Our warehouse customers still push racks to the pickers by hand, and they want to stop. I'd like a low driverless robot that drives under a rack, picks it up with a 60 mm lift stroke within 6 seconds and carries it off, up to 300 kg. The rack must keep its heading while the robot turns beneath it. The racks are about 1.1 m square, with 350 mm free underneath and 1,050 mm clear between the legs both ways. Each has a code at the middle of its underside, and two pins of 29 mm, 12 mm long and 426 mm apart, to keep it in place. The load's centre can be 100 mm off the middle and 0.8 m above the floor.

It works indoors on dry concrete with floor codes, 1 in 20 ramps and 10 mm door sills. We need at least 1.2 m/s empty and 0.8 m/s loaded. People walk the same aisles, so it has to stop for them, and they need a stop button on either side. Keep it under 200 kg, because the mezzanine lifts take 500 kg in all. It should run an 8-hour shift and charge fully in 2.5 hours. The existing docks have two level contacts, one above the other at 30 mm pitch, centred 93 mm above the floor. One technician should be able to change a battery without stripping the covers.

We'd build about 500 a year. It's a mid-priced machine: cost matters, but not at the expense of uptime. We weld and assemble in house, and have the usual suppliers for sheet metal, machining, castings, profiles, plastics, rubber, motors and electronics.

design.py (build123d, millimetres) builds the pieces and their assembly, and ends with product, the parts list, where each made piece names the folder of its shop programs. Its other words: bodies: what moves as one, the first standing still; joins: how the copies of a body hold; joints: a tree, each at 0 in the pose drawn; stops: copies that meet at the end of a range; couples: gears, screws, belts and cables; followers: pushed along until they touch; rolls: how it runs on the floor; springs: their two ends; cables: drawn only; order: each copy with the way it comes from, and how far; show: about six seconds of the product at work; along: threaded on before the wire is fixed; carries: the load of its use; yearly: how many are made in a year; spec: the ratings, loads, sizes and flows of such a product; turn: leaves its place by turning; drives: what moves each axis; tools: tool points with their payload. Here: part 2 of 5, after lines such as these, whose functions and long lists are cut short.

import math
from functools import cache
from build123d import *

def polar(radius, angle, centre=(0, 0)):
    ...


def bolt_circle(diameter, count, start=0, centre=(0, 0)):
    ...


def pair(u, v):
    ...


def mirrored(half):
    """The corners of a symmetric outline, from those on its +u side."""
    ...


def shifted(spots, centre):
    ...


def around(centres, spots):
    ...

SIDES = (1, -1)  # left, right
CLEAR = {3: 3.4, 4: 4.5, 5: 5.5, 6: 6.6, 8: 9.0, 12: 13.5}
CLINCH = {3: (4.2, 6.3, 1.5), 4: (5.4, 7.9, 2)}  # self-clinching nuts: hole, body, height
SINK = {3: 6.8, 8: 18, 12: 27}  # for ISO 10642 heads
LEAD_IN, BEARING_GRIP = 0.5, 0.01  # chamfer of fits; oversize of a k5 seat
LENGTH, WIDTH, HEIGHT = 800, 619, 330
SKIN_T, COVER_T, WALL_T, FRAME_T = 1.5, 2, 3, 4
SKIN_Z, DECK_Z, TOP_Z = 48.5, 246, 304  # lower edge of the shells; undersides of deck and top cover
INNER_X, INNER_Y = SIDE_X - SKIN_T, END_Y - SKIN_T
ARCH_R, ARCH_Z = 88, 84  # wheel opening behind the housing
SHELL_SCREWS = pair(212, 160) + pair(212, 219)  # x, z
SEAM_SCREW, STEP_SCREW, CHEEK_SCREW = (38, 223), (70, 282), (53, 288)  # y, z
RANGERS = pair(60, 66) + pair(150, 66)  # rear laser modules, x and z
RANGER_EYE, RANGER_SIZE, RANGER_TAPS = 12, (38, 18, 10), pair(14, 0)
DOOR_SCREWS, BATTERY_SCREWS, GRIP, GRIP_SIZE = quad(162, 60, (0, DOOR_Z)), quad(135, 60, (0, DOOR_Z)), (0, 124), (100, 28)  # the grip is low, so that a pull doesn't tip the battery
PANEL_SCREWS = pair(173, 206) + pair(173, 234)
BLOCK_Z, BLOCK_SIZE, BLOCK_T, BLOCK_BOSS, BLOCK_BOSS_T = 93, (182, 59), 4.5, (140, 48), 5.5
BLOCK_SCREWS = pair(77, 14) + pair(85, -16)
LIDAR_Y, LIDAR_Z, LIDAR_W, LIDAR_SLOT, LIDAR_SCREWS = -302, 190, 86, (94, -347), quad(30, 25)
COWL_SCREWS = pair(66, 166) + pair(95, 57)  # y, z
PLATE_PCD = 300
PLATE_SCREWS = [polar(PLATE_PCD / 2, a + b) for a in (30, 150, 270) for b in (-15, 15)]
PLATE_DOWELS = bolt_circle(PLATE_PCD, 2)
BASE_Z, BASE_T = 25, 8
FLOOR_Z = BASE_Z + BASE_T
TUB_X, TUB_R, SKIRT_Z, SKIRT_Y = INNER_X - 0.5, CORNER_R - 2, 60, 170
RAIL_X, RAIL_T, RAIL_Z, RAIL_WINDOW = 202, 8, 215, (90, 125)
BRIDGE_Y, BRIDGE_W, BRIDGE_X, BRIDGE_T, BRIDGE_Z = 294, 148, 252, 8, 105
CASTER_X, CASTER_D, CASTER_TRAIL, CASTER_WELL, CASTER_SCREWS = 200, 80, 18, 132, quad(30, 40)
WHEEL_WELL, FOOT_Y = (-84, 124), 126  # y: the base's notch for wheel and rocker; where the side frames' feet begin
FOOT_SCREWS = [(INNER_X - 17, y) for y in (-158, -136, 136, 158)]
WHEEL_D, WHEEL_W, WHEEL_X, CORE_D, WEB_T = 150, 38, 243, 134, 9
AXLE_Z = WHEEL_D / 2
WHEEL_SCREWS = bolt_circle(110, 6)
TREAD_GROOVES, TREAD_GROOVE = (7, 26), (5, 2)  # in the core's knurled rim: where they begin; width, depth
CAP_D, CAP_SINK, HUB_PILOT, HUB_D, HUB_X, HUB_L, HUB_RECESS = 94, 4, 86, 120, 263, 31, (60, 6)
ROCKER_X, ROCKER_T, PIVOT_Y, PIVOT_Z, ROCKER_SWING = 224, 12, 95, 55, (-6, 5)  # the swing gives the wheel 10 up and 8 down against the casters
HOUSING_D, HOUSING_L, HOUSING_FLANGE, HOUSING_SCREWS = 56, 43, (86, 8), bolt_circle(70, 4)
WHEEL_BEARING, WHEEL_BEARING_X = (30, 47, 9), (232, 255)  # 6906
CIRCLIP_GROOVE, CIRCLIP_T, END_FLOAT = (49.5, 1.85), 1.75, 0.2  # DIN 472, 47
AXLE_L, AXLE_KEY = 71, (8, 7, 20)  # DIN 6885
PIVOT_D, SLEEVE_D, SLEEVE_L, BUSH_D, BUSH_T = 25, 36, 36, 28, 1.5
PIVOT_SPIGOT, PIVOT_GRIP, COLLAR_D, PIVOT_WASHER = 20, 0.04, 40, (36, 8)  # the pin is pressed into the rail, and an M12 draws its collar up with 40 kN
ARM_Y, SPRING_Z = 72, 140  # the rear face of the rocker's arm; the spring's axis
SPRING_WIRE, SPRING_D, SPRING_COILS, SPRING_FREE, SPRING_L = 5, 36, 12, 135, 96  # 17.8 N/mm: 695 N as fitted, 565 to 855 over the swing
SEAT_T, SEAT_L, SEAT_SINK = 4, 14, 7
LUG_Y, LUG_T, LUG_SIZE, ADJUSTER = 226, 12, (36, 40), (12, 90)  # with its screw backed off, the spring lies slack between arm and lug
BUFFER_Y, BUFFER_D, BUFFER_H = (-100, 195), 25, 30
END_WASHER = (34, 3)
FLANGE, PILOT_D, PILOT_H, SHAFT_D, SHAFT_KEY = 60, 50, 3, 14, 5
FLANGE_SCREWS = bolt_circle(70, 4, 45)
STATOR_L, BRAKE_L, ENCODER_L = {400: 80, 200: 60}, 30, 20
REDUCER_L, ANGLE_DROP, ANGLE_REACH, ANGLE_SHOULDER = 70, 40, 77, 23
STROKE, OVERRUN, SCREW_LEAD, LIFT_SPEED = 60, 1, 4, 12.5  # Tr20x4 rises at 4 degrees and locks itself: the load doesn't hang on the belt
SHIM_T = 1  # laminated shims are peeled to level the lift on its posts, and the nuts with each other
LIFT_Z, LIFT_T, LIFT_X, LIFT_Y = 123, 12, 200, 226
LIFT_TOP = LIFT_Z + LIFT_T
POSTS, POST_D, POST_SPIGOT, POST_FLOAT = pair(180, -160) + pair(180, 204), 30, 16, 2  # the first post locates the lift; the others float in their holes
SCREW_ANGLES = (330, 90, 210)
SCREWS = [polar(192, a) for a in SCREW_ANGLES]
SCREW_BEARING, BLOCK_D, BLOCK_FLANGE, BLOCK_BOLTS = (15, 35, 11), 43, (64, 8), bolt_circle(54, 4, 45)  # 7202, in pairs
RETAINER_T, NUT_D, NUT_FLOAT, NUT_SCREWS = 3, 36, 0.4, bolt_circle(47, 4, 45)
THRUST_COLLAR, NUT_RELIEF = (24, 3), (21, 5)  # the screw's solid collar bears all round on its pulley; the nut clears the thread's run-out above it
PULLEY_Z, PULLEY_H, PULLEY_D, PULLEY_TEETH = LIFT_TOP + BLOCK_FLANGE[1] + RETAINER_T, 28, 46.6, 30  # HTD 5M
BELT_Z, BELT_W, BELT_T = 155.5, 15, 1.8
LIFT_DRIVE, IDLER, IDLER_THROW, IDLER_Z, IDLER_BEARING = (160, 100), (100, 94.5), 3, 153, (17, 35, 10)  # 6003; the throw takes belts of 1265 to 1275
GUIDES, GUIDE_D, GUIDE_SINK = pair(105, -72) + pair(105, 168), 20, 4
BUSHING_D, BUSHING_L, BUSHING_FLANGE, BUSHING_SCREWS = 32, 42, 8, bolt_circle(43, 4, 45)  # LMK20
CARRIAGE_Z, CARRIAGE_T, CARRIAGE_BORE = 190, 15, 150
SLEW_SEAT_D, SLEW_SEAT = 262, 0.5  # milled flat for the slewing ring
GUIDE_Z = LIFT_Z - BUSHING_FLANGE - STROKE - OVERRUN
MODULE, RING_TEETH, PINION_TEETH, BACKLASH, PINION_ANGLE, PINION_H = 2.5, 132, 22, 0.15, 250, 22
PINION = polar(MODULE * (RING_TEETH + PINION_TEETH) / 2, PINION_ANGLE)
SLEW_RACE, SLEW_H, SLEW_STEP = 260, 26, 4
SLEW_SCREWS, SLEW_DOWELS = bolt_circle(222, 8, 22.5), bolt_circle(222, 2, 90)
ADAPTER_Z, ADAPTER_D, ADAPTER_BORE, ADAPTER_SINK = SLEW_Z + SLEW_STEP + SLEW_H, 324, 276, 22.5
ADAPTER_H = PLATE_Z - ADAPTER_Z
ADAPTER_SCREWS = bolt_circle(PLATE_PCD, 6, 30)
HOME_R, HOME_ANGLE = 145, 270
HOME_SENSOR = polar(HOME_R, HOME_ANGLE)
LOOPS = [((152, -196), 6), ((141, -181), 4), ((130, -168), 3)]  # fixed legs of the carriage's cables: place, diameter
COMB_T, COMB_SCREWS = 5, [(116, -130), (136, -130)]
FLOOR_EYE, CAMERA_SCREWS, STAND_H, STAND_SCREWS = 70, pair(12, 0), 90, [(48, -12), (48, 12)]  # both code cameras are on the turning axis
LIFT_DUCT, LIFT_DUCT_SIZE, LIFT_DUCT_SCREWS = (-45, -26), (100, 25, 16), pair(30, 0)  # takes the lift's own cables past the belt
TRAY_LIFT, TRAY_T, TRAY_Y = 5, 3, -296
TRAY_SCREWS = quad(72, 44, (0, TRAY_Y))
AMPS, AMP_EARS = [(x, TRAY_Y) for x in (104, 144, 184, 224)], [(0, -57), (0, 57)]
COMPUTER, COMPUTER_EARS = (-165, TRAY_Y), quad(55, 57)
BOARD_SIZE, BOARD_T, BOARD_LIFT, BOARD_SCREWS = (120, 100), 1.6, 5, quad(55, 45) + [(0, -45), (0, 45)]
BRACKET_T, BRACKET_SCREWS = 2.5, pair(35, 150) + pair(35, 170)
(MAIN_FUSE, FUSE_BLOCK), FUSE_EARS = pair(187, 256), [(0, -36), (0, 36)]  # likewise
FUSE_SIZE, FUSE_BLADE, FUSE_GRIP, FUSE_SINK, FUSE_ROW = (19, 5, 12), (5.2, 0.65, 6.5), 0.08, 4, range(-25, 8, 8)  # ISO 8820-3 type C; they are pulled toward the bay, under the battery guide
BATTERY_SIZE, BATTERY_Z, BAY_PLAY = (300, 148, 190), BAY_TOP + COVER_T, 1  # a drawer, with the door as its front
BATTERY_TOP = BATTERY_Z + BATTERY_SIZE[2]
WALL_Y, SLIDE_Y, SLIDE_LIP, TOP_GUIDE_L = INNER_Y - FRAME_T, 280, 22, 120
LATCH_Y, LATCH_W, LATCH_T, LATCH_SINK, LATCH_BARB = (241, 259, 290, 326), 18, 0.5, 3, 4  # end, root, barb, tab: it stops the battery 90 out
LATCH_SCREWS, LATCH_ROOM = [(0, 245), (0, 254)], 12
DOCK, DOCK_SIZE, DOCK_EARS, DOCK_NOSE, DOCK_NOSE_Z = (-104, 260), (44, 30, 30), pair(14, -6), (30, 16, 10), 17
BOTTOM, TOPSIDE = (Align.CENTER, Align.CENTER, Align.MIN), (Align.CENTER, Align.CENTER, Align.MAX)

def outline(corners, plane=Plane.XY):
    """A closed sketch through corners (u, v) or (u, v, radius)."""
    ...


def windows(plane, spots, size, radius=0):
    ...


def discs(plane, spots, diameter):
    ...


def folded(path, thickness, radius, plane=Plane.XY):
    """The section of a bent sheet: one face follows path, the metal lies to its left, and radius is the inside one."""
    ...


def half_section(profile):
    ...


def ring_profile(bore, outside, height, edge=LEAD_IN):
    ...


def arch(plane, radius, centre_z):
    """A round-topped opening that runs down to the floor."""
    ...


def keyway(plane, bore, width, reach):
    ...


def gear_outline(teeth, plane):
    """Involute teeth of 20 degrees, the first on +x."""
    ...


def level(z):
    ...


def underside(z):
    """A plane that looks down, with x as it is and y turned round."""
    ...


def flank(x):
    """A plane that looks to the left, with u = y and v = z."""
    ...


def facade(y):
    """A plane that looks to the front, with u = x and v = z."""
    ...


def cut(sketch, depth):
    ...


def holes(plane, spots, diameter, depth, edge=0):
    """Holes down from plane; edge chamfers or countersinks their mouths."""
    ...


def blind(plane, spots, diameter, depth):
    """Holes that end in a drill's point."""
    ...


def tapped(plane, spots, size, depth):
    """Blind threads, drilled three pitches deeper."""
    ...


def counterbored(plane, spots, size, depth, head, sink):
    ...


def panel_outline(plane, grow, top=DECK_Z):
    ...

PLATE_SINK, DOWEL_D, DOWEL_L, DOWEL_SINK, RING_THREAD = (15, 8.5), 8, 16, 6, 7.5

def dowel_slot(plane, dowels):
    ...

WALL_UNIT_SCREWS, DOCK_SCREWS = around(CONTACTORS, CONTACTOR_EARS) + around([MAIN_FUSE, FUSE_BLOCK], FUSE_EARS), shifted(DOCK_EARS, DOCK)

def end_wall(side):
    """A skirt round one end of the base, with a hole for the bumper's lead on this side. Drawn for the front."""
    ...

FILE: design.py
WALL_NECK, WALL_HEAD, WALL_CHIN = 176, 219, 140
BLOCK_TAPS = shifted(BLOCK_SCREWS, (0, BLOCK_Z))
RANGER_SCREWS = [s for c in RANGERS for s in shifted(RANGER_TAPS, c)]


def wall_face(top):
    return outline(mirrored([(WALL_NECK, SKIRT_Z), (WALL_NECK, WALL_CHIN - 25, 10), (WALL_HEAD, WALL_CHIN, 10), (WALL_HEAD, top, 5)]), facade(-INNER_Y))


def make_front_wall():
    face = facade(-INNER_Y)
    with BuildPart() as part:
        end_wall(-1)
        extrude(wall_face(DECK_Z), amount=-FRAME_T)
        cut(panel_outline(face, 0.6), FRAME_T)
        cut(windows(face, [(0, BLOCK_Z)], [s + 0.6 for s in BLOCK_BOSS], 5), FRAME_T)
        holes(face, SHELL_SCREWS + PANEL_SCREWS + BRACKET_SCREWS, 3, FRAME_T)
        holes(face, BLOCK_TAPS, 4, FRAME_T)
    return part.part


REAR_TAPS = DOOR_SCREWS + [(-x, z) for x, z in WALL_UNIT_SCREWS]


def make_rear_wall():
    face, width, sill, lintel = facade(-INNER_Y), BATTERY_SIZE[0] + 2 * BAY_PLAY, BATTERY_Z - 0.3, BATTERY_TOP + BAY_PLAY
    with BuildPart() as part:
        end_wall(1)
        extrude(wall_face(TOP_Z), amount=-FRAME_T)
        cut(windows(face, [(0, (sill + lintel) / 2)], (width, lintel - sill), 2), FRAME_T)
        holes(face, RANGERS, RANGER_EYE, FRAME_T)
        holes(face, RANGER_SCREWS, CLEAR[3], FRAME_T, (SINK[3] - CLEAR[3]) / 2)
        holes(face, SHELL_SCREWS, 3, FRAME_T)
        holes(face, REAR_TAPS, 4, FRAME_T)
    return part.part


SEAM_TAPS = pair(*SEAM_SCREW)


def make_side_frame():
    """Spans the wheel behind the shells' seam. Drawn for the left."""
    face, reach, foot = flank(INNER_X), SKIRT_Y - 2, FLOOR_Z + 2 * FRAME_T
    with BuildPart() as part:
        extrude(outline(mirrored([(reach, foot), (reach, SKIRT_Z, 5), (114, SKIRT_Z, 8), (114, 112, 30), (80, 172, 30), (44, 192, 10), (44, 229, 4)]), face), amount=-FRAME_T)
        extrude(folded([(INNER_X - 28, FLOOR_Z), (INNER_X, FLOOR_Z), (INNER_X, foot + 1)], FRAME_T, FRAME_T, Plane.XZ), amount=reach, both=True)
        cut(windows(face, [(0, FLOOR_Z)], (2 * FOOT_Y, 2 * (foot + 2 - FLOOR_Z))), 30)
        extrude(windows(face, [(0, foot)], (2 * (FOOT_Y - FRAME_T), 2 * (foot - FLOOR_Z - 1))), amount=-FRAME_T)  # backs the bumpers' ends, between the bend reliefs
        cut(arch(face, ARCH_R, ARCH_Z), 30)
        holes(face, COWL_SCREWS, 4, FRAME_T)
        holes(face, SEAM_TAPS, 3, FRAME_T)
        holes(level(FLOOR_Z + FRAME_T), FOOT_SCREWS, CLEAR[5] + 0.5, FRAME_T)
    return part.part


CASTER_PLATE, CASTER_RACE = (80, 100, 6), BRIDGE_Z - 14


def make_caster_plate():
    """z = 0 is the floor, as for the fork."""
    with BuildPart() as part:
        extrude(windows(level(BRIDGE_Z), [(0, 0)], CASTER_PLATE[:2], 8), amount=-CASTER_PLATE[2])
        extrude(discs(level(BRIDGE_Z), [(0, 0)], 50), amount=CASTER_RACE - BRIDGE_Z)
        extrude(discs(level(CASTER_RACE), [(0, 0)], 56), amount=3)  # swivel race
        holes(level(BRIDGE_Z), CASTER_SCREWS, CLEAR[8], CASTER_PLATE[2])
    return part.part


def make_caster_fork():
    race, axle = CASTER_RACE, (-CASTER_TRAIL, CASTER_D / 2)
    with BuildPart() as part:
        revolve(half_section([(0, race - 6), (33, race - 6, 1), (33, race + 6, 1), (25.05, race + 6), (25.05, race + 3.05), (28.05, race + 3.05), (28.05, race - 0.02), (0, race - 0.02)]), Axis.Z)
        extrude(outline([(-28, race - 5), (-32, 28, 8), (-6, 28, 8), (24, race - 5)], Plane.YZ), amount=5, both=True)
        extrude(discs(Plane.YZ, [axle], 12), amount=23, both=True)
        for s in SIDES:
            extrude(discs(flank(23 * s), [axle], 20), amount=2 * s)
    return part.part


def make_caster_wheel():
    with BuildPart() as part:
        revolve(outline([(6.03, -8.9), (CASTER_D / 2, -8.9, 2), (CASTER_D / 2, 8.9, 2), (6.03, 8.9)], Plane.XZ), Axis.Z)
    return part.part


# ================================================================ rockers and wheels, drawn along z, which points out along the axle
ROCKER_SEATS = [([(0, AXLE_Z)], HOUSING_D), ([(PIVOT_Y, PIVOT_Z)], SLEEVE_D)]
ROCKER_HOLES, ROCKER_TAPS = shifted(FLANGE_SCREWS, (0, AXLE_Z)), shifted(HOUSING_SCREWS, (0, AXLE_Z))
ARM_FACE, ARM_THREAD = Plane((ARM_Y, SPRING_Z, ROCKER_T / 2), (0, 1, 0), (1, 0, 0)), 13


def buffer_face(y, swing):
    """The ends of the rocker's edge that lands flat on the buffer at y after this swing."""
    ends = [(y + way * (BUFFER_D / 2 + 2) - PIVOT_Y, FLOOR_Z + BUFFER_H - PIVOT_Z) for way in (-1, 1)]
    return [polar(math.hypot(u, v), math.degrees(math.atan2(v, u)) - swing, (PIVOT_Y, PIVOT_Z)) for u, v in ends]


def make_rocker():
    """Drawn flat like the side rail, and alike from both faces."""
    (up, down), top, arm = ROCKER_SWING, level(ROCKER_T), SPRING_Z + 16
    nose, heel = buffer_face(BUFFER_Y[0], down), buffer_face(BUFFER_Y[1], up)
    corners = [*nose, (-64, 72, 20), (-30, 31, 30), (114, 29, 20), (138, 63, 30), *heel, (heel[1][0], 96, 6), (ARM_Y, 108, 8), (ARM_Y, arm, 3), (ARM_Y - 24, arm, 8),
               (20, 119, 30), (-30, 119, 30), (-66, 104, 30), (nose[0][0], 98, 6)]
    with BuildPart() as part:
        extrude(outline(corners), amount=ROCKER_T)
        for spots, diameter in ROCKER_SEATS:
            holes(top, spots, diameter, ROCKER_T, LEAD_IN)
            holes(underside(0), [(y, -z) for y, z in spots], diameter, 1, LEAD_IN)
        holes(top, ROCKER_HOLES, CLEAR[5], ROCKER_T)
        holes(top, ROCKER_TAPS, 6, ROCKER_T)
        tapped(ARM_FACE, [(0, 0)], 6, ARM_THREAD)
    return part.part


def make_wheel_spring():
    with BuildPart() as part:
        Cylinder(SPRING_D / 2, SPRING_L, align=BOTTOM)
        holes(level(SPRING_L), [(0, 0)], SPRING_D - 2 * SPRING_WIRE, SPRING_L)
    return part.part


SEAT_R, SEAT_BORE = SPRING_D / 2 - SPRING_WIRE - 0.4, ADJUSTER[0] + 0.2
SPRING_SEAT = [(0, 0), (SPRING_D / 2, 0, LEAD_IN), (SPRING_D / 2, SEAT_T, LEAD_IN), (SEAT_R, SEAT_T), (SEAT_R, SEAT_L, 2), (0, SEAT_L)]


def make_spring_seat():
    """One is screwed to the rocker's arm; the other sits on the tip of the adjusting screw."""
    with BuildPart() as part:
        revolve(half_section(SPRING_SEAT), Axis.Z)
        holes(underside(0), [(0, 0)], CLEAR[6], SEAT_L)
        holes(underside(0), [(0, 0)], SEAT_BORE, SEAT_SINK, LEAD_IN)
    return part.part


def make_buffer():
    with BuildPart() as part:
        revolve(half_section([(0, 0.5 - BASE_T), (3, 0.5 - BASE_T, 0.6), (3, 0), (BUFFER_D / 2, 0), (BUFFER_D / 2, BUFFER_H, 1.5), (0, BUFFER_H)]), Axis.Z)
    return part.part


PIVOT_COLLAR = ROCKER_X - BUSH_T - 0.1 - RAIL_X - RAIL_T
PIVOT_END = PIVOT_COLLAR + SLEEVE_L + 2 * BUSH_T + 0.2
PIVOT_FOOT, SPIGOT_R = 0.3 - RAIL_T, (PIVOT_SPIGOT + PIVOT_GRIP) / 2
PIVOT_PIN = [(0, PIVOT_FOOT), (SPIGOT_R, PIVOT_FOOT, LEAD_IN), (SPIGOT_R, 0), (COLLAR_D / 2, 0, 0.3), (COLLAR_D / 2, PIVOT_COLLAR, 0.3), (PIVOT_D / 2 - 0.025, PIVOT_COLLAR), (PIVOT_D / 2 - 0.025, PIVOT_END, 1), (0, PIVOT_END)]
END_THREAD, ROOT_THREAD = 19, 20  # M8, for a screw of 20 under an end washer; M12, for one of 25 in the pivot washer


def make_pivot_pin():
    with BuildPart() as part:
        revolve(half_section(PIVOT_PIN), Axis.Z)
        tapped(level(PIVOT_END), [(0, 0)], 8, END_THREAD)
        tapped(underside(PIVOT_FOOT), [(0, 0)], 12, ROOT_THREAD)
    return part.part


ROOT_WASHER = [(CLEAR[12] / 2, 0), (PIVOT_WASHER[0] / 2, 0, 0.3), (PIVOT_WASHER[0] / 2, PIVOT_WASHER[1], LEAD_IN), (CLEAR[12] / 2, PIVOT_WASHER[1], (SINK[12] - CLEAR[12]) / 2)]


def make_pivot_washer():
    """Countersunk, so that the lift's reducer passes the screw's head."""
    with BuildPart() as part:
        revolve(half_section(ROOT_WASHER), Axis.Z)
    return part.part


PIVOT_SLEEVE = [(BUSH_D / 2, 0, LEAD_IN), (SLEEVE_D / 2 - 0.025, 0, 0.8), (SLEEVE_D / 2 - 0.025, ROCKER_T), (20, ROCKER_T, 0.3), (20, ROCKER_T + 4, 0.3), (SLEEVE_D / 2, ROCKER_T + 4), (SLEEVE_D / 2, SLEEVE_L, LEAD_IN),
                (BUSH_D / 2, SLEEVE_L, LEAD_IN)]


def make_pivot_sleeve():
    with BuildPart() as part:
        revolve(half_section(PIVOT_SLEEVE), Axis.Z)
    return part.part


def make_pivot_bush():
    with BuildPart() as part:
        revolve(half_section([(PIVOT_D / 2, -15), (BUSH_D / 2, -15, 0.4), (BUSH_D / 2, 0), (17.5, 0), (17.5, BUSH_T), (PIVOT_D / 2, BUSH_T, 0.4)]), Axis.Z)
    return part.part


def make_end_washer():
    with BuildPart() as part:
        Cylinder(END_WASHER[0] / 2, END_WASHER[1], align=BOTTOM)
        holes(level(END_WASHER[1]), [(0, 0)], CLEAR[8], END_WASHER[1])
    return part.part


def make_tube(bore, outside, length):
    with BuildPart() as part:
        Cylinder(outside / 2, length, align=BOTTOM)
        holes(level(length), [(0, 0)], bore, length)
    return part.part


# The outer rings stand still under the load, so they slide in (H7) between the lip and a circlip; the reducer doesn't touch them.
LIP_Z, BEARING_SEAT = WHEEL_BEARING_X[1] + WHEEL_BEARING[2] - ROCKER_X, WHEEL_BEARING[1]
GROOVE_Z, PILOT_SEAT = WHEEL_BEARING_X[0] - ROCKER_X - END_FLOAT - CIRCLIP_GROOVE[1], (0.6, PILOT_H + 0.8)
BEARING_HOUSING = [(PILOT_D / 2, PILOT_SEAT[0], 0.3), (HOUSING_D / 2 - 0.015, PILOT_SEAT[0], LEAD_IN), (HOUSING_D / 2 - 0.015, ROCKER_T), (HOUSING_FLANGE[0] / 2, ROCKER_T, LEAD_IN), (HOUSING_FLANGE[0] / 2, ROCKER_T + HOUSING_FLANGE[1], LEAD_IN),
                   (HOUSING_D / 2, ROCKER_T + HOUSING_FLANGE[1]), (HOUSING_D / 2, HOUSING_L, LEAD_IN), (21.5, HOUSING_L, LEAD_IN), (21.5, LIP_Z), (BEARING_SEAT / 2, LIP_Z), (BEARING_SEAT / 2, PILOT_SEAT[1], LEAD_IN), (PILOT_D / 2, PILOT_SEAT[1])]


def make_bearing_housing():
    face = level(ROCKER_T + HOUSING_FLANGE[1])
    with BuildPart() as part:
        revolve(half_section(BEARING_HOUSING), Axis.Z)
        holes(level(GROOVE_Z + CIRCLIP_GROOVE[1]), [(0, 0)], *CIRCLIP_GROOVE)
        holes(face, FLANGE_SCREWS, CLEAR[5], HOUSING_FLANGE[1])
        holes(face, HOUSING_SCREWS, CLEAR[6], HOUSING_FLANGE[1])
    return part.part


def make_circlip():
    with BuildPart() as part:
        Cylinder(CIRCLIP_GROOVE[0] / 2, CIRCLIP_T, align=BOTTOM)
        holes(level(CIRCLIP_T), [(1, 0)], 42.5, CIRCLIP_T)
        extrude(discs(Plane.XY, [polar(21.5, a) for a in (-22, 22)], 6.4), amount=CIRCLIP_T)
        cut(windows(level(CIRCLIP_T), [(22, 0)], (12, 10)), CIRCLIP_T)
        holes(level(CIRCLIP_T), [polar(21.5, a) for a in (-22, 22)], 2.5, CIRCLIP_T)
    return part.part


AXLE_BORE = SHAFT_D + 0.03  # the reducer's shaft only drives it
AXLE_X, AXLE_THREAD, KEY_REACH = WHEEL_BEARING_X[0], (25, 1.5), SHAFT_D / 2 + 2.3
AXLE_COLLAR, AXLE_NECK = (WHEEL_BEARING[2], WHEEL_BEARING_X[1] - AXLE_X), HUB_X + HUB_L - 1 - AXLE_X
AXLE_R, AXLE_RELIEF = (WHEEL_BEARING[0] + BEARING_GRIP) / 2, (11.3, 2.5)  # the relief's radius and width
AXLE_KEY_Z, AXLE_KEY_DEPTH = HUB_X + (HUB_RECESS[1] + HUB_L) / 2 - AXLE_X - 0.5, 4
AXLE = [(AXLE_BORE / 2, 0, LEAD_IN), (AXLE_R, 0, 0.8), (AXLE_R, AXLE_COLLAR[0]), (17.5, AXLE_COLLAR[0]), (17.5, AXLE_COLLAR[1]), (AXLE_R, AXLE_COLLAR[1]), (AXLE_R, AXLE_NECK, 0.8), (AXLE_RELIEF[0], AXLE_NECK),
        (AXLE_RELIEF[0], AXLE_NECK + AXLE_RELIEF[1]), (AXLE_THREAD[0] / 2, AXLE_NECK + AXLE_RELIEF[1]), (AXLE_THREAD[0] / 2, AXLE_L, 1), (AXLE_BORE / 2, AXLE_L, LEAD_IN)]


def axle_key_outline(plane):
    with BuildSketch(plane) as sketch:
        SlotOverall(AXLE_KEY[2], AXLE_KEY[0])
    return sketch.sketch


def make_axle():
    with BuildPart() as part:
        revolve(half_section(AXLE), Axis.Z)
        cut(keyway(level(AXLE_L), SHAFT_D, SHAFT_KEY, KEY_REACH), AXLE_L)
        cut(axle_key_outline(Plane((-AXLE_R, 0, AXLE_KEY_Z), (0, 0, 1), (-1, 0, 0))), AXLE_KEY_DEPTH)
    return part.part


def make_axle_key():
    with BuildPart() as part:
        extrude(axle_key_outline(Plane.XY), amount=AXLE_KEY[1])
    return part.part


def make_locknut(thread, outside, height):
    with BuildPart() as part:
        revolve(half_section([(thread / 2, 0), (outside / 2, 0, 1.5), (outside / 2, height, 0.3), (thread / 2, height)]), Axis.Z)
        with PolarLocations(outside / 2, 4):
            Box(4, 4.5, height, align=BOTTOM, mode=Mode.SUBTRACT)
    return part.part


HUB_FLANGE, HUB_KEY_REACH = WHEEL_X + WHEEL_W - WEB_T - HUB_X, 18.3
HUB = [(AXLE_R + 0.015, HUB_RECESS[1], LEAD_IN), (HUB_RECESS[0] / 2, HUB_RECESS[1]), (HUB_RECESS[0] / 2, 0, LEAD_IN), (HUB_D / 2, 0, LEAD_IN),
       (HUB_D / 2, HUB_FLANGE, LEAD_IN), (HUB_PILOT / 2 - 0.06, HUB_FLANGE), (HUB_PILOT / 2 - 0.06, HUB_L, 1), (AXLE_R + 0.015, HUB_L, LEAD_IN)]


def make_hub():
    with BuildPart() as part:
        revolve(half_section(HUB), Axis.Z)
        cut(keyway(level(HUB_L), 30, AXLE_KEY[0], HUB_KEY_REACH), HUB_L)
        holes(level(HUB_FLANGE), WHEEL_SCREWS, 5, HUB_FLANGE)
    return part.part


CAP_SEAT = CAP_D - 0.06
WHEEL_CORE = [(HUB_D / 2 + 1.5, 0, LEAD_IN), (CORE_D / 2, 0), (CORE_D / 2, WHEEL_W), (CAP_SEAT / 2, WHEEL_W, 0.3), (CAP_SEAT / 2, WHEEL_W - CAP_SINK), (HUB_PILOT / 2, WHEEL_W - CAP_SINK, 0.3), (HUB_PILOT / 2, WHEEL_W - WEB_T, LEAD_IN),
              (HUB_D / 2 + 1.5, WHEEL_W - WEB_T)]
WHEEL_SINK = (9.5, 5.2)


def tread_ribs():
    width, depth = TREAD_GROOVE
    return windows(Plane.XZ, [((CORE_D - depth) / 2, z + width / 2) for z in TREAD_GROOVES], (depth, width))

def make_wheel_core():
    """The rim is grooved, knurled and primed for the tread."""
    with BuildPart() as part:
        revolve(half_section(WHEEL_CORE), Axis.Z)
        revolve(tread_ribs(), Axis.Z, mode=Mode.SUBTRACT)
        counterbored(level(WHEEL_W), WHEEL_SCREWS, 5, WEB_T, *WHEEL_SINK)
    return part.part


def make_tread():
    edge = WHEEL_D / 2 - 0.4  # crowned
    with BuildPart() as part:
        revolve(outline([(CORE_D / 2, 0), (edge, 0, 3), (WHEEL_D / 2, WHEEL_W / 2), (edge, WHEEL_W, 3), (CORE_D / 2, WHEEL_W)], Plane.XZ), Axis.Z)
        revolve(tread_ribs(), Axis.Z)
    return part.part


CAP_X = WHEEL_X + WHEEL_W - CAP_SINK
CAP_L = WIDTH / 2 - CAP_X
HUB_CAP = [(HUB_PILOT / 2 + 0.5, 0, LEAD_IN), (CAP_D / 2, 0, LEAD_IN), (CAP_D / 2, CAP_L, 1), (0, CAP_L), (0, CAP_L - 4), (HUB_PILOT / 2 + 0.5, CAP_L - 4)]  # it sits in the wheel, and comes off with it


def make_hub_cap():
    with BuildPart() as part:
        revolve(half_section(HUB_CAP), Axis.Z)
    return part.part


def make_bearing_ring(size, outer):
    """One ring of a sealed bearing; the outer one takes the seals and the room of the balls."""
    bore, outside, width = size
    split = bore / 2 + 0.16 * (outside - bore)
    with BuildPart() as part:
        if outer:
            rim = outside / 2 - 0.14 * (outside - bore)
            revolve(half_section([(split + 0.03, 0.3), (rim, 0.3), (rim, 0), (outside / 2, 0, 0.3), (outside / 2, width, 0.3), (rim, width), (rim, width - 0.3), (split + 0.03, width - 0.3)]), Axis.Z)
        else:
            revolve(half_section([(bore / 2, 0, 0.3), (split, 0), (split, width), (bore / 2, width, 0.3)]), Axis.Z)
    return part.part


# ================================================================ plugs, servos and reducers
PLUG_D, SOCKET_H, PLUG_L = {"power": 11, "motor": 10, "encoder": 9, "data": 8, "safety": 7, "signal": 6}, 6, 12  # each kind mates with its own socket only


def plug_section(plane, kind):
    """Round, with a flat that keys it."""
    with BuildSketch(plane) as sketch:
        Circle(PLUG_D[kind] / 2)
        with Locations((0.4 * PLUG_D[kind], 0)):
            Rectangle(5, 20, align=(Align.MIN, Align.CENTER), mode=Mode.SUBTRACT)
    return sketch.sketch


def sockets(ports):
    """A keyed socket on each port: (kind, point on the case, outward direction)."""
    for kind, point, way in ports:
        seat = Plane(point, z_dir=way)
        extrude(discs(seat.offset(-1), [(0, 0)], PLUG_D[kind] + 3), amount=SOCKET_H + 1)
        cut(plug_section(seat.offset(SOCKET_H), kind), SOCKET_H - 0.5)


def make_plug(kind):
    """z = 0 is the socket's mouth."""
    grip = PLUG_D[kind] / 2 + 1.5
    with BuildPart() as part:
        extrude(plug_section(Plane.XY, kind), amount=1 - SOCKET_H)
        revolve(half_section([(0, 0), (grip, 0), (grip, PLUG_L - 5), (grip - 1.5, PLUG_L), (0, PLUG_L)]), Axis.Z)
    return part.part


FRONT, REAR, UP, DOWN, LEFT, RIGHT = (0, -1, 0), (0, 1, 0), (0, 0, 1), (0, 0, -1), (1, 0, 0), (-1, 0, 0)
BRAKE_PORT, ENCODER_PORT = ("motor", (0, -FLANGE / 2, -BRAKE_L / 2), FRONT), ("encoder", (0, -FLANGE / 2, -ENCODER_L / 2), FRONT)
SPEED_PORT = ("safety", (13, -FLANGE / 2, -ENCODER_L / 2), FRONT)  # sin/cos for the safety controller; spare on the lift's servo
MOTOR_FLANGE_T, MOTOR_SHAFT_L = 7, 30


def motor_section(plane):
    """Square, with the corners relieved for the flange screws."""
    with BuildSketch(plane) as sketch:
        Rectangle(FLANGE, FLANGE)
        with GridLocations(FLANGE - 1, FLANGE - 1, 2, 2):
            RectangleRounded(21, 21, 5.5, mode=Mode.SUBTRACT)
    return sketch.sketch


def keyed_shaft(plane, length, key):
    """A 14 mm shaft up from plane, with its key toward +x."""
    extrude(discs(plane, [(0, 0)], SHAFT_D - 0.02), amount=length)
    extrude(keyway(plane.offset(length - key - 2), SHAFT_D, SHAFT_KEY - 0.02, SHAFT_D / 2 + 2), amount=key)


def make_stator(watts):
    """z = 0 is the flange's face."""
    length = STATOR_L[watts]
    with BuildPart() as part:
        extrude(motor_section(Plane.XY), amount=-length)
        extrude(windows(Plane.XY, [(0, 0)], (FLANGE, FLANGE), 4), amount=-MOTOR_FLANGE_T)
        Cylinder(PILOT_D / 2 - 0.01, PILOT_H, align=BOTTOM)
        holes(level(PILOT_H), [(0, 0)], 15.04, PILOT_H + 14)
        holes(level(-14), [(0, 0)], 31, length - 14)
        holes(Plane.XY, FLANGE_SCREWS, CLEAR[5], MOTOR_FLANGE_T)
    return part.part


def make_rotor(watts):
    length = STATOR_L[watts]
    back, tail = -length - BRAKE_L, 4
    profile = [(0, 0), (7.5, 0), (7.5, -14.05), (15, -14.05), (15, 0.05 - length), (tail, 0.05 - length), (tail, -length - 8), (20, -length - 8), (20, -length - 12), (tail, -length - 12),
               (tail, back - 5), (16, back - 5), (16, back - 6), (0, back - 6)]  # shaft, magnets, brake disc, code disc
    with BuildPart() as part:
        revolve(half_section(profile), Axis.Z)
        keyed_shaft(Plane.XY, MOTOR_SHAFT_L, 20)
    return part.part


def make_brake():
    with BuildPart() as part:
        extrude(motor_section(Plane.XY), amount=-BRAKE_L)
        holes(Plane.XY, [(0, 0)], 8.04, BRAKE_L)
        holes(level(-7.8), [(0, 0)], 42, 4.4)
        sockets([BRAKE_PORT])
    return part.part


def make_encoder(*ports):
    with BuildPart() as part:
        extrude(motor_section(Plane.XY), amount=-ENCODER_L)
        holes(Plane.XY, [(0, 0)], 38, 12)
        sockets(ports)
    return part.part


OUTPUT_THREAD, INPUT_THREAD, COUPLING_D, COUPLING_L = 12, 11, 28, 32


def motor_seat(plane):
    """The reducer's input face, which looks at the motor."""
    holes(plane, [(0, 0)], PILOT_D, PILOT_H + 0.5, LEAD_IN)
    holes(plane, [(0, 0)], COUPLING_D + 0.06, COUPLING_L + 0.05)
    holes(plane, FLANGE_SCREWS, 5, INPUT_THREAD)


def output_face(neck):
    """Pilot, shaft seal and screw holes on z = 0."""
    Cylinder(PILOT_D / 2 - 0.01, PILOT_H, align=BOTTOM)
    holes(level(PILOT_H), [(0, 0)], 43, 1.5)
    holes(level(PILOT_H), [(0, 0)], neck + 0.04, PILOT_H + 8)
    holes(Plane.XY, FLANGE_SCREWS, 5, OUTPUT_THREAD)


def make_reducer_case():
    """z = 0 is the output face."""
    with BuildPart() as part:
        Cylinder(FLANGE / 2 - 0.5, REDUCER_L, align=TOPSIDE)
        for z in (0, 14 - REDUCER_L):
            extrude(windows(level(z), [(0, 0)], (FLANGE, FLANGE), 4), amount=-14)
        output_face(17)
        holes(level(-8), [(0, 0)], 46, 22)
        holes(level(-8), [(0, 0)], 12, REDUCER_L - 8)
        motor_seat(underside(-REDUCER_L))
    return part.part


def make_reducer_output():
    with BuildPart() as part:
        revolve(half_section([(0, 2), (8.5, 2), (8.5, -8.05), (22.9, -8.05), (22.9, -29.95), (0, -29.95)]), Axis.Z)
        keyed_shaft(level(2), 33, 25)
    return part.part


def make_reducer_input(reach):
    """Coupling and sun shaft. z = 0 is the motor's flange face, and z points into the reducer."""
    with BuildPart() as part:
        revolve(half_section([(0, PILOT_H + 1), (COUPLING_D / 2, PILOT_H + 1, LEAD_IN), (COUPLING_D / 2, COUPLING_L), (5, COUPLING_L), (5, reach), (0, reach)]), Axis.Z)
        holes(level(MOTOR_SHAFT_L + 0.5), [(0, 0)], SHAFT_D, MOTOR_SHAFT_L)
        cut(keyway(level(MOTOR_SHAFT_L + 0.5), SHAFT_D, SHAFT_KEY, KEY_REACH), MOTOR_SHAFT_L)
    return part.part


ANGLE_CUBE, ANGLE_SHAFT_L = (64, 64, 72), 21.5
ANGLE_INPUT = Plane((-ANGLE_REACH, 0, -ANGLE_DROP), (0, 0, -1), (1, 0, 0))  # the motor's flange


def make_angle_case():
    """A bevel stage behind a planetary one. z = 0 is the output face, and the motor sits toward -x."""
    seat = Plane(ANGLE_INPUT.origin, ANGLE_INPUT.x_dir, -ANGLE_INPUT.z_dir)
    with BuildPart() as part:
        extrude(windows(Plane.XY, [(0, 0)], ANGLE_CUBE[:2], 6), amount=-ANGLE_CUBE[2])
        extrude(discs(ANGLE_INPUT, [(0, 0)], FLANGE - 1), amount=ANGLE_REACH - 28)
        extrude(windows(ANGLE_INPUT, [(0, 0)], (FLANGE, FLANGE), 4), amount=14)
        output_face(18)
        holes(level(-8), [(0, 0)], 18.04, 58)
        holes(level(-16), [(0, 0)], 46, 16)
        holes(seat, [(0, 0)], 12, ANGLE_REACH)
        motor_seat(seat)
    return part.part


def make_angle_output():
    with BuildPart() as part:
        revolve(half_section([(0, ANGLE_SHOULDER), (9, ANGLE_SHOULDER), (9, -16.05), (22.9, -16.05), (22.9, -26), (17, -31.95), (9, -31.95), (9, -65.9), (0, -65.9)]), Axis.Z)
        keyed_shaft(level(ANGLE_SHOULDER), ANGLE_SHAFT_L, 18)
        holes(level(ANGLE_SHOULDER + ANGLE_SHAFT_L), [(0, 0)], 5, 14)
    return part.part


# ================================================================ lift and turn
POST_L, POST_TIP = LIFT_Z - SHIM_T - FLOOR_Z, LIFT_TOP - 1 - FLOOR_Z
FOOT_THREAD, TOMMY_D = 14, 5  # M8, for a screw of 20 through the base; a cross hole holds a post or shaft while its screws are driven
LIFT_POST = [(0, 0), (POST_D / 2, 0, LEAD_IN), (POST_D / 2, POST_L, LEAD_IN), (POST_SPIGOT / 2 - 0.05, POST_L), (POST_SPIGOT / 2 - 0.05, POST_TIP, 1), (0, POST_TIP)]


def make_lift_post():
    with BuildPart() as part:
        revolve(half_section(LIFT_POST), Axis.Z)
        tapped(level(POST_TIP), [(0, 0)], 8, END_THREAD)
        tapped(underside(0), [(0, 0)], 8, FOOT_THREAD)
        holes(facade(-POST_D / 2), [(0, POST_L / 2)], TOMMY_D, POST_D)
    return part.part


IDLER_SCREW = (IDLER[0] + IDLER_THROW, IDLER[1])
LIFT_BORES = [(SCREWS, BLOCK_D), (GUIDES, BUSHING_D), ([LIFT_DRIVE], PILOT_D), (POSTS[:1], POST_SPIGOT)]
LIFT_TAPS = around(SCREWS, BLOCK_BOLTS) + around(GUIDES, BUSHING_SCREWS)
LIFT_SMALL_TAPS = STAND_SCREWS + COMB_SCREWS + shifted([(v, u) for u, v in LIFT_DUCT_SCREWS], LIFT_DUCT)


def make_lift_base():
    top = level(LIFT_T)
    with BuildPart() as part:
        extrude(outline(mirrored([(140, -140, 10), (160, -180, 12), (LIFT_X, -180, 12), (LIFT_X, LIFT_Y, 12)])), amount=LIFT_T)
        cut(windows(top, [(-125, 48)], (110, 130), 20), LIFT_T)
        cut(windows(top, [(-10, 90)], (84, 90), 12), LIFT_T)
        cut(windows(top, [(LIFT_DUCT[0], -103)], (40, 46), 10), LIFT_T)
        cut(windows(top, [(130, 5)], (100, 80), 20), LIFT_T)
        for spots, diameter in LIFT_BORES:
            holes(top, spots, diameter, LIFT_T, LEAD_IN)
        holes(top, LIFT_TAPS, 5, LIFT_T)
        holes(top, [IDLER_SCREW], 6, LIFT_T)
        holes(top, POSTS[1:], POST_SPIGOT + POST_FLOAT, LIFT_T)
        holes(top, LIFT_SMALL_TAPS, 4, LIFT_T)
        holes(top, shifted(FLANGE_SCREWS, LIFT_DRIVE), CLEAR[5], LIFT_T)
        holes(top, CAMERA_SCREWS, CLEAR[4], LIFT_T)
    return part.part


BLOCK_SEAT = BLOCK_FLANGE[1] - 2 * SCREW_BEARING[2]
BLOCK_FOOT = BLOCK_SEAT - RETAINER_T  # a spacer as thick as the lip brings the locknut out of the housing, where its socket fits
SCREW_HOUSING = [(15, BLOCK_FOOT, LEAD_IN), (BLOCK_D / 2 - 0.015, BLOCK_FOOT, 1), (BLOCK_D / 2 - 0.015, 0), (BLOCK_FLANGE[0] / 2, 0, LEAD_IN), (BLOCK_FLANGE[0] / 2, BLOCK_FLANGE[1], LEAD_IN),
                 (SCREW_BEARING[1] / 2, BLOCK_FLANGE[1], LEAD_IN), (SCREW_BEARING[1] / 2, BLOCK_SEAT), (15, BLOCK_SEAT)]


def make_screw_housing():
    with BuildPart() as part:
        revolve(half_section(SCREW_HOUSING), Axis.Z)
        holes(level(BLOCK_FLANGE[1]), BLOCK_BOLTS, CLEAR[5], BLOCK_FLANGE[1])
    return part.part


def make_retainer():
    with BuildPart() as part:
        Cylinder(BLOCK_FLANGE[0] / 2 + 1, RETAINER_T, align=BOTTOM)
        holes(level(RETAINER_T), [(0, 0)], 30, RETAINER_T)
        holes(level(RETAINER_T), BLOCK_BOLTS, CLEAR[5], RETAINER_T)
    return part.part


NUT_FLANGE, NUT_L = 10, 51
SCREW_TAIL = 8  # the screw's end below the lower spacer
SCREW_THREAD = SCREW_TAIL + 2  # M15x1 runs on under the spacer, so that the locknut clamps the bearings before it meets the thread's end
SCREW_FOOT = LIFT_TOP + BLOCK_FOOT - SCREW_TAIL
SCREW_SHOULDER = PULLEY_Z + PULLEY_H - SCREW_FOOT


def make_lead_screw():
    top = CARRIAGE_Z - NUT_FLANGE + NUT_L + STROKE + OVERRUN + 3 - SCREW_FOOT
    rim, back = THRUST_COLLAR[0] / 2, SCREW_SHOULDER + THRUST_COLLAR[1]
    with BuildPart() as part:
        revolve(half_section([(0, 0), (7.5, 0, 0.8), (7.5, SCREW_SHOULDER), (rim, SCREW_SHOULDER, 0.3), (rim, back, 0.3), (10, back), (10, top, 1), (0, top)]), Axis.Z)
        extrude(keyway(level(SCREW_SHOULDER - 22), 15, SHAFT_KEY - 0.02, 9.5), amount=20)
    return part.part


def make_lead_nut():
    """z = 0 bears on the shim under the carriage; the flange's flats look along x."""
    with BuildPart() as part:
        revolve(half_section([(10.03, -NUT_FLANGE), (29, -NUT_FLANGE), (29, 0), (NUT_D / 2 - 0.015, 0), (NUT_D / 2 - 0.015, NUT_L - NUT_FLANGE, 1), (10.03, NUT_L - NUT_FLANGE)]), Axis.Z)
        cut(windows(Plane.XY, pair(27, 0), (10, 60)), NUT_FLANGE)
        holes(underside(-NUT_FLANGE), [(0, 0)], *NUT_RELIEF)
        holes(Plane.XY, NUT_SCREWS, 6, NUT_FLANGE)
    return part.part


def make_nut_shim():
    with BuildPart() as part:
        Cylinder(29, SHIM_T, align=BOTTOM)
        holes(level(SHIM_T), [(0, 0)], NUT_D + 0.5, SHIM_T)
        holes(level(SHIM_T), NUT_SCREWS, CLEAR[6], SHIM_T)
    return part.part


def make_pulley(bore):
    with BuildPart() as part:
        extrude(discs(level(8), [(0, 0)], PULLEY_D), amount=PULLEY_H - 10)
        holes(level(PULLEY_H), bolt_circle(PULLEY_D - 1.2, PULLEY_TEETH), 3.1, PULLEY_H)
        for z in (7, PULLEY_H - 2):
            extrude(discs(level(z), [(0, 0)], PULLEY_D + 5), amount=1)
        Cylinder(14, PULLEY_H, align=BOTTOM)
        holes(level(PULLEY_H), [(0, 0)], bore, PULLEY_H, LEAD_IN)
        cut(keyway(level(PULLEY_H), bore, SHAFT_KEY, bore / 2 + 2.3), PULLEY_H)
    return part.part


def belt_side(offset):
    """The loop at this distance from the pulleys' rims. A wheel with a negative radius runs on the belt's back."""
    rim = PULLEY_D / 2 + offset
    wheels = [(SCREWS[0], rim), (LIFT_DRIVE, rim), (IDLER, offset - BELT_T - IDLER_BEARING[1] / 2), (SCREWS[1], rim), (SCREWS[2], rim)]
    spans = list(zip(wheels, wheels[1:] + wheels[:1]))
    normals = [math.degrees(math.atan2(b[1] - a[1], b[0] - a[0]) - math.acos((ra - rb) / math.dist(a, b))) for (a, ra), (b, rb) in spans]
    with BuildSketch() as sketch:
        with BuildLine():
            for ((a, ra), (b, rb)), leave, turn in zip(spans, normals, normals[1:] + normals[:1]):
                wrap = (turn - leave) % 360 - 360 * (rb < 0)
                Line(polar(ra, leave, a), polar(rb, leave, b))
                ThreePointArc(polar(rb, leave, b), polar(rb, leave + wrap / 2, b), polar(rb, turn, b))
        make_face()
    return sketch.sketch


def make_belt():  # its teeth are left off
    with BuildPart() as part:
        extrude(belt_side(BELT_T), amount=BELT_W)
        extrude(belt_side(0), amount=BELT_W, mode=Mode.SUBTRACT)
    return part.part


IDLER_FOOT, IDLER_R = IDLER_Z - LIFT_TOP, (IDLER_BEARING[0] + BEARING_GRIP) / 2
IDLER_TOP = IDLER_FOOT + 2 * IDLER_BEARING[2] + 0.1  # the washer clamps the eccentric, and only overhangs the bearings
ECCENTRIC = [(0, 0), (11, 0, LEAD_IN), (11, IDLER_FOOT, 0.3), (IDLER_R, IDLER_FOOT), (IDLER_R, IDLER_TOP, 0.8), (0, IDLER_TOP)]
ECCENTRIC_TOMMY = 4


def make_eccentric():
    """Turned by a pin in its cross hole, it moves the idler into the belt."""
    with BuildPart() as part:
        revolve(half_section(ECCENTRIC), Axis.Z)
        holes(level(IDLER_TOP), [(0, IDLER_THROW)], CLEAR[6], IDLER_TOP)
        blind(facade(-11), [(0, IDLER_FOOT / 2)], ECCENTRIC_TOMMY, 7)
    return part.part


GUIDE_L = CARRIAGE_Z + GUIDE_SINK - GUIDE_Z
GUIDE_TOMMY = GUIDE_L - 30  # above the part that runs in the bushing
GUIDE_SHAFT = [(0, 0), (GUIDE_D / 2, 0, 1), (GUIDE_D / 2, GUIDE_L, 1), (0, GUIDE_L)]
BUSHING_TOP = LIFT_Z - BUSHING_FLANGE + BUSHING_L
STOP_SLEEVE = ring_profile(GUIDE_D + 0.5, 30, CARRIAGE_Z - OVERRUN - BUSHING_TOP)


def make_guide_shaft():
    with BuildPart() as part:
        revolve(half_section(GUIDE_SHAFT), Axis.Z)
        tapped(level(GUIDE_L), [(0, 0)], 8, END_THREAD)
        holes(facade(-GUIDE_D / 2), [(0, GUIDE_TOMMY)], TOMMY_D, GUIDE_D)
        tapped(underside(0), [(0, 0)], 8, END_THREAD)
    return part.part


def make_stop_sleeve():
    with BuildPart() as part:
        revolve(half_section(STOP_SLEEVE), Axis.Z)
    return part.part


def make_bushing():
    """z = 0 bears on the lift base from below."""
    with BuildPart() as part:
        revolve(half_section([(0, 0), (BUSHING_D / 2 - 0.01, 0), (BUSHING_D / 2 - 0.01, BUSHING_L - BUSHING_FLANGE, 1), (0, BUSHING_L - BUSHING_FLANGE)]), Axis.Z)
        extrude(windows(Plane.XY, [(0, 0)], (42, 42), 5), amount=-BUSHING_FLANGE)
        holes(underside(-BUSHING_FLANGE), [(0, 0)], GUIDE_D + 0.04, BUSHING_L, LEAD_IN)
        counterbored(underside(-BUSHING_FLANGE), BUSHING_SCREWS, 5, BUSHING_FLANGE, 9, 5)
    return part.part


NUT_HOLES = [polar(math.hypot(*s), a + math.degrees(math.atan2(s[1], s[0])), c) for c, a in zip(SCREWS, SCREW_ANGLES) for s in NUT_SCREWS]
TURN_SCREWS, TURN_SINK = shifted(FLANGE_SCREWS, PINION), (9.5, 5.5)
CARRIAGE_BORES = [(SCREWS, NUT_D + NUT_FLOAT), ([PINION], PILOT_D)]
GUIDE_SEAT = GUIDE_D + 0.04


def make_carriage():
    top = level(CARRIAGE_T)
    corners = [(LIFT_X, -138, 5), (LIFT_X, -55, 30), (135, 192, 25), (35, 224, 20), (-35, 224, 20), (-135, 192, 25), (-LIFT_X, -55, 30), (-LIFT_X, -135, 4), (-148, -135, 20), (-98, -215, 12), (-28, -215, 15), (30, -150, 40)]
    with BuildPart() as part:
        extrude(outline(corners), amount=CARRIAGE_T)
        holes(top, [(0, 0)], CARRIAGE_BORE, CARRIAGE_T)
        holes(top, [(0, 0)], SLEW_SEAT_D, SLEW_SEAT)
        for spots, diameter in CARRIAGE_BORES:
            holes(underside(0), [(x, -y) for x, y in spots], diameter, CARRIAGE_T, LEAD_IN)
        holes(underside(0), [(x, -y) for x, y in GUIDES], GUIDE_SEAT, GUIDE_SINK, LEAD_IN)
        holes(top, GUIDES, CLEAR[8], CARRIAGE_T, (SINK[8] - CLEAR[8]) / 2 + SLEW_SEAT)
        holes(top, NUT_HOLES, CLEAR[6], CARRIAGE_T)
        counterbored(top, TURN_SCREWS, 5, CARRIAGE_T, *TURN_SINK)
        holes(top, SLEW_SCREWS + [HOME_SENSOR], 8, CARRIAGE_T)
        holes(top, SLEW_DOWELS, DOWEL_D, CARRIAGE_T, LEAD_IN + SLEW_SEAT)
    return part.part


SLEW_BALL, SLEW_BORE = 12, 196
RACE_Z = (SLEW_H + SLEW_STEP) / 2


def make_slew_inner():
    """Carries the row of balls."""
    with BuildPart() as part:
        revolve(half_section(ring_profile(SLEW_BORE, SLEW_RACE - 2, SLEW_H)), Axis.Z)
        revolve(discs(Plane.XZ, [(SLEW_RACE / 2, RACE_Z)], SLEW_BALL), Axis.Z)
        counterbored(level(SLEW_H), SLEW_SCREWS, 8, SLEW_H, 14, 8.5)
        holes(level(SLEW_H), SLEW_DOWELS[1:], DOWEL_D + 0.02, SLEW_H)
        cut(dowel_slot(level(SLEW_H), SLEW_DOWELS), SLEW_H)
    return part.part


SLEW_TAPS = [polar(PLATE_PCD / 2, a - PINION_ANGLE) for a in range(30, 360, 60)]


def make_slew_outer():
    """Its first tooth looks at the pinion."""
    top = level(SLEW_STEP + SLEW_H)
    with BuildPart() as part:
        extrude(gear_outline(RING_TEETH, level(SLEW_STEP)), amount=SLEW_H)
        extrude(discs(top, [(0, 0)], ADAPTER_BORE - 0.06), amount=3)  # pilot
        holes(top.offset(3), [(0, 0)], SLEW_RACE + 2, SLEW_H + 3)
        revolve(discs(Plane.XZ, [(SLEW_RACE / 2, RACE_Z)], SLEW_BALL + 0.06), Axis.Z, mode=Mode.SUBTRACT)
        holes(top, SLEW_TAPS, 8, 16)
        holes(level(SLEW_STEP + 6), [polar(HOME_R, HOME_ANGLE - PINION_ANGLE)], 12, 6)  # home mark
    return part.part


def make_pinion():
    with BuildPart() as part:
        extrude(gear_outline(PINION_TEETH, Plane.XY), amount=PINION_H)
        holes(level(PINION_H), [(0, 0)], SHAFT_D, PINION_H, LEAD_IN)
        holes(underside(0), [(0, 0)], SHAFT_D, 1, LEAD_IN)
        cut(keyway(level(PINION_H), SHAFT_D, SHAFT_KEY, KEY_REACH), PINION_H)
    return part.part


ADAPTER = ring_profile(ADAPTER_BORE, ADAPTER_D, ADAPTER_H, 1)
ADAPTER_THREAD, ADAPTER_HEAD = 19, 14


def make_adapter():
    top = level(ADAPTER_H)
    with BuildPart() as part:
        revolve(half_section(ADAPTER), Axis.Z)
        counterbored(top, ADAPTER_SCREWS, 8, ADAPTER_H, ADAPTER_HEAD, ADAPTER_SINK)
        tapped(top, PLATE_SCREWS, 8, ADAPTER_THREAD)
        holes(top, PLATE_DOWELS, DOWEL_D, DOWEL_L - DOWEL_SINK, LEAD_IN)
    return part.part


def make_camera_stand():
    path = [(-26, STAND_H - WALL_T), (28, STAND_H - WALL_T), (28, 0), (58, 0)]
    with BuildPart() as part:
        extrude(folded(path, WALL_T, WALL_T, Plane.XZ), amount=20, both=True)
        holes(level(STAND_H), CAMERA_SCREWS, CLEAR[4], WALL_T)
        holes(level(WALL_T), STAND_SCREWS, CLEAR[4], WALL_T)
    return part.part


def make_cable_comb():
    """The carriage's cables snap into it, so that their loops don't pull on the drives' plugs."""
    corners = [(108, -122, 3), (140, -122, 3), (150, -140, 5), (150, -172, 5), (162, -190, 3), (162, -205, 3), (144, -205, 3), (124, -176, 3), (124, -158, 3), (137, -158, 3), (137, -138, 3), (108, -138, 3)]
    with BuildPart() as part:
        extrude(outline(corners), amount=COMB_T)
        holes(level(COMB_T), COMB_SCREWS, CLEAR[4], COMB_T)
        for ((x, y), d), way in zip(LOOPS, (1, 1, -1)):
            holes(level(COMB_T), [(x, y)], d, COMB_T)
            cut(windows(level(COMB_T), [(x + 10 * way, y)], (20, 0.7 * d)), COMB_T)
    return part.part


# ================================================================ electrics
EAR_T, WALL_EAR_T = 3, 4.5
AMP_SCREWS, COMPUTER_SCREWS, BOARD_POSTS = around(AMPS, AMP_EARS), shifted(COMPUTER_EARS, COMPUTER), shifted(BOARD_SCREWS, (0, TRAY_Y))


def make_tray():
    top = level(TRAY_T)
    with BuildPart() as part:
        extrude(windows(Plane.XY, [(0, TRAY_Y)], (490, 128), 8), amount=TRAY_T)
        holes(top, TRAY_SCREWS, CLEAR[4], TRAY_T)
        holes(top, AMP_SCREWS + COMPUTER_SCREWS, CLINCH[4][0], TRAY_T)
        holes(top, BOARD_POSTS, CLINCH[3][0], TRAY_T)
    return part.part


def board_outline():
    return windows(Plane.XY, [(0, 0)], BOARD_SIZE, 3)


def make_board():
    with BuildPart() as part:
        extrude(board_outline(), amount=BOARD_T)
        holes(level(BOARD_T), BOARD_SCREWS, 3.2, BOARD_T)
    return part.part


def make_lidar_bracket():
    back = FRAME_T - INNER_Y
    with BuildPart() as part:
        extrude(folded([(LIDAR_Y + 38, LIDAR_Z), (back, LIDAR_Z), (back, 140)], BRACKET_T, WALL_T, Plane.YZ), amount=45, both=True)
        holes(level(LIDAR_Z), shifted(LIDAR_SCREWS, (0, LIDAR_Y)), CLEAR[4], BRACKET_T)
        holes(facade(back), BRACKET_SCREWS, CLEAR[3] + 0.6, BRACKET_T)
    return part.part


BAY_HALF = BATTERY_SIZE[0] / 2 + BAY_PLAY + COVER_T


def make_battery_tray():
    """The slide that leads the battery from the sill on to its dock."""
    with BuildPart() as part:
        extrude(folded([(-BAY_HALF, SLIDE_LIP), (-BAY_HALF, 0), (BAY_HALF, 0), (BAY_HALF, SLIDE_LIP)], COVER_T, COVER_T, facade(WALL_Y)), amount=WALL_Y - SLIDE_Y)
    return part.part


def make_battery_guide():
    """An angle over each upper edge keeps the battery level while it is drawn out. z = 0 is its top."""
    with BuildPart() as part:
        extrude(folded([(BAY_HALF, -SLIDE_LIP), (BAY_HALF, 0), (BAY_HALF - SLIDE_LIP, 0)], COVER_T, COVER_T, Plane.XZ), amount=TOP_GUIDE_L / 2, both=True)
    return part.part


def make_battery_latch():
    """Its barb butts against the lintel until a thumb presses the tab down. z = 0 lies on the battery."""
    end, root, barb, tab = LATCH_Y
    with BuildPart() as part:
        extrude(folded([(end, 0), (root, 0), (barb, LATCH_SINK + LATCH_BARB), (barb, 1), (tab, 1)], LATCH_T, LATCH_T, Plane.YZ), amount=LATCH_W / 2, both=True)
        holes(level(LATCH_T), LATCH_SCREWS, CLEAR[3], LATCH_T)
    return part.part


def make_battery_dock():
    """Its nose floats, and looks to the rear."""
    width, depth, high = DOCK_SIZE
    with BuildPart() as part:
        extrude(windows(Plane.XY, [(0, 0)], (width, depth), 2), amount=high)
        extrude(windows(facade(depth / 2), [(0, DOCK_NOSE_Z)], DOCK_NOSE[:2], 4), amount=-DOCK_NOSE[2])
        chamfer(part.faces().sort_by(Axis.Y)[-1].edges(), 2)
        holes(level(high), DOCK_EARS, CLEAR[4], high)
    return part.part


def cased_unit(size, ears, ports, foot=EAR_T):
    """A bought box on a foot plate, with its sockets."""
    reach = [max(2 * max(abs(e[k]) for e in ears) + 11, size[k]) for k in (0, 1)]
    extrude(windows(Plane.XY, [(0, 0)], size[:2], 2), amount=size[2])
    extrude(windows(Plane.XY, [(0, 0)], reach, 2), amount=foot)
    holes(level(foot), ears, CLEAR[4], foot)
    sockets(ports.values())


def on_top(size, **spots):
    """Ports in the top of a case: name = (kind, x, y)."""
    return {name: (kind, (x, y, size[2]), UP) for name, (kind, x, y) in spots.items()}


AMP_SIZE, COMPUTER_SIZE, CONVERTER_SIZE, DIODE_SIZE = (32, 100, 62), (150, 100, 48), (48, 76, 24), (60, 76, 26)
CONTACTOR_SIZE, MAIN_FUSE_SIZE, FUSE_BLOCK_SIZE, SIDE_UNIT_SIZE = (46, 46, 30), (44, 60, 26), (44, 60, 32), (40, 72, 60)
AMP_PORTS = on_top(AMP_SIZE, supply=("power", 0, 38), motor=("motor", 0, 18), encoder=("encoder", 0, -2), can_in=("signal", -8, -20), can_out=("signal", 8, -20), sto_in=("safety", -8, -38), sto_out=("safety", 8, -38))
COMPUTER_PORTS = on_top(COMPUTER_SIZE, supply=("signal", -20, 38), lidar=("data", 60, 38), up=("data", 40, 38), floor=("data", 20, 38), service=("data", 0, 38), front=("data", 60, -38), can=("signal", 40, -38),
                        left_antenna=("data", -40, 38), right_antenna=("data", -60, 38), usb=("data", -60, 0))
CONVERTER_PORTS = on_top(CONVERTER_SIZE, supply=("power", -12, 24), out=("signal", -12, -10))
LOOPED_PORTS = CONVERTER_PORTS | on_top(CONVERTER_SIZE, loop=("power", 12, 24), safety=("signal", 12, -10))
FUSE_BLOCK_PORTS = on_top(FUSE_BLOCK_SIZE, supply=("power", 11, -20), chopper=("power", -11, -20), a=("power", -11, 20), b=("power", 11, 20), c=("power", -11, 0), d=("power", 11, 0))
DIODE_PORTS = on_top(DIODE_SIZE, battery=("power", -20, 24), minus=("power", 0, 24), plus=("power", 20, 24), sense=("signal", -14, -12))
CONTACTOR_PORTS = on_top(CONTACTOR_SIZE, line=("power", 12, 12), load=("power", -12, 0), coil=("safety", 12, -12))
MAIN_FUSE_PORTS = on_top(MAIN_FUSE_SIZE, dock=("power", 11, 20), battery=("power", 11, -20), drives=("power", -11, -20), cable=("power", -11, 0), logic=("power", -11, 20))
SAFETY_PORTS = on_top(SIDE_UNIT_SIZE, lidar=("safety", -13, -30), drives=("safety", 0, -30), can=("signal", 13, -30), front=("safety", -13, -15), left=("safety", 0, -15), supply=("signal", 13, -15),
                      mode=("safety", -13, 0), main=("safety", 0, 0), left_speed=("safety", 13, 0), reset=("safety", -13, 15), release=("safety", 0, 15), right_speed=("safety", 13, 15),
                      rear=("safety", -13, 30), charge=("safety", 0, 30), right=("safety", 13, 30))
CHOPPER_PORTS = on_top(SIDE_UNIT_SIZE, bus=("power", 8, -26))
DOCK_LEADS = {"power": (0, -6), "can": (-12, 8)}  # on its top
LIDAR_PORTS = {"data": ("data", (-LIDAR_W / 2, 12, 22), RIGHT), "field": ("safety", (LIDAR_W / 2, 12, 22), LEFT)}
CAMERA_PORT, FRONT_CAMERA_PORT = ("data", (0, 25, 14), REAR), ("data", (0, 0, -17), DOWN)


def make_unit(size, ears, ports, foot=EAR_T):
    with BuildPart() as part:
        cased_unit(size, ears, ports, foot)
    return part.part

FUSE_SEATS = [Plane((FUSE_SINK - FUSE_BLOCK_SIZE[0] / 2, y, FUSE_BLOCK_SIZE[2] / 2 + 2), (0, 0, 1), RIGHT) for y in FUSE_ROW]


def blade_fuse(seat, mode=Mode.ADD, grip=0):
    extrude(windows(seat, [(0, 0)], FUSE_SIZE[:2], 1), amount=FUSE_SIZE[2], mode=mode)
    extrude(windows(seat, pair(4.6, 0), (FUSE_BLADE[0], FUSE_BLADE[1] - grip)), amount=-FUSE_BLADE[2], mode=mode)


def make_drive_fuse():
    with BuildPart() as part:
        blade_fuse(Plane.XY)
    return part.part


def make_fuse_block():
    with BuildPart() as part:
        cased_unit(FUSE_BLOCK_SIZE, FUSE_EARS, FUSE_BLOCK_PORTS, WALL_EAR_T)
        for seat in FUSE_SEATS:
            blade_fuse(seat, Mode.SUBTRACT, FUSE_GRIP)
    return part.part
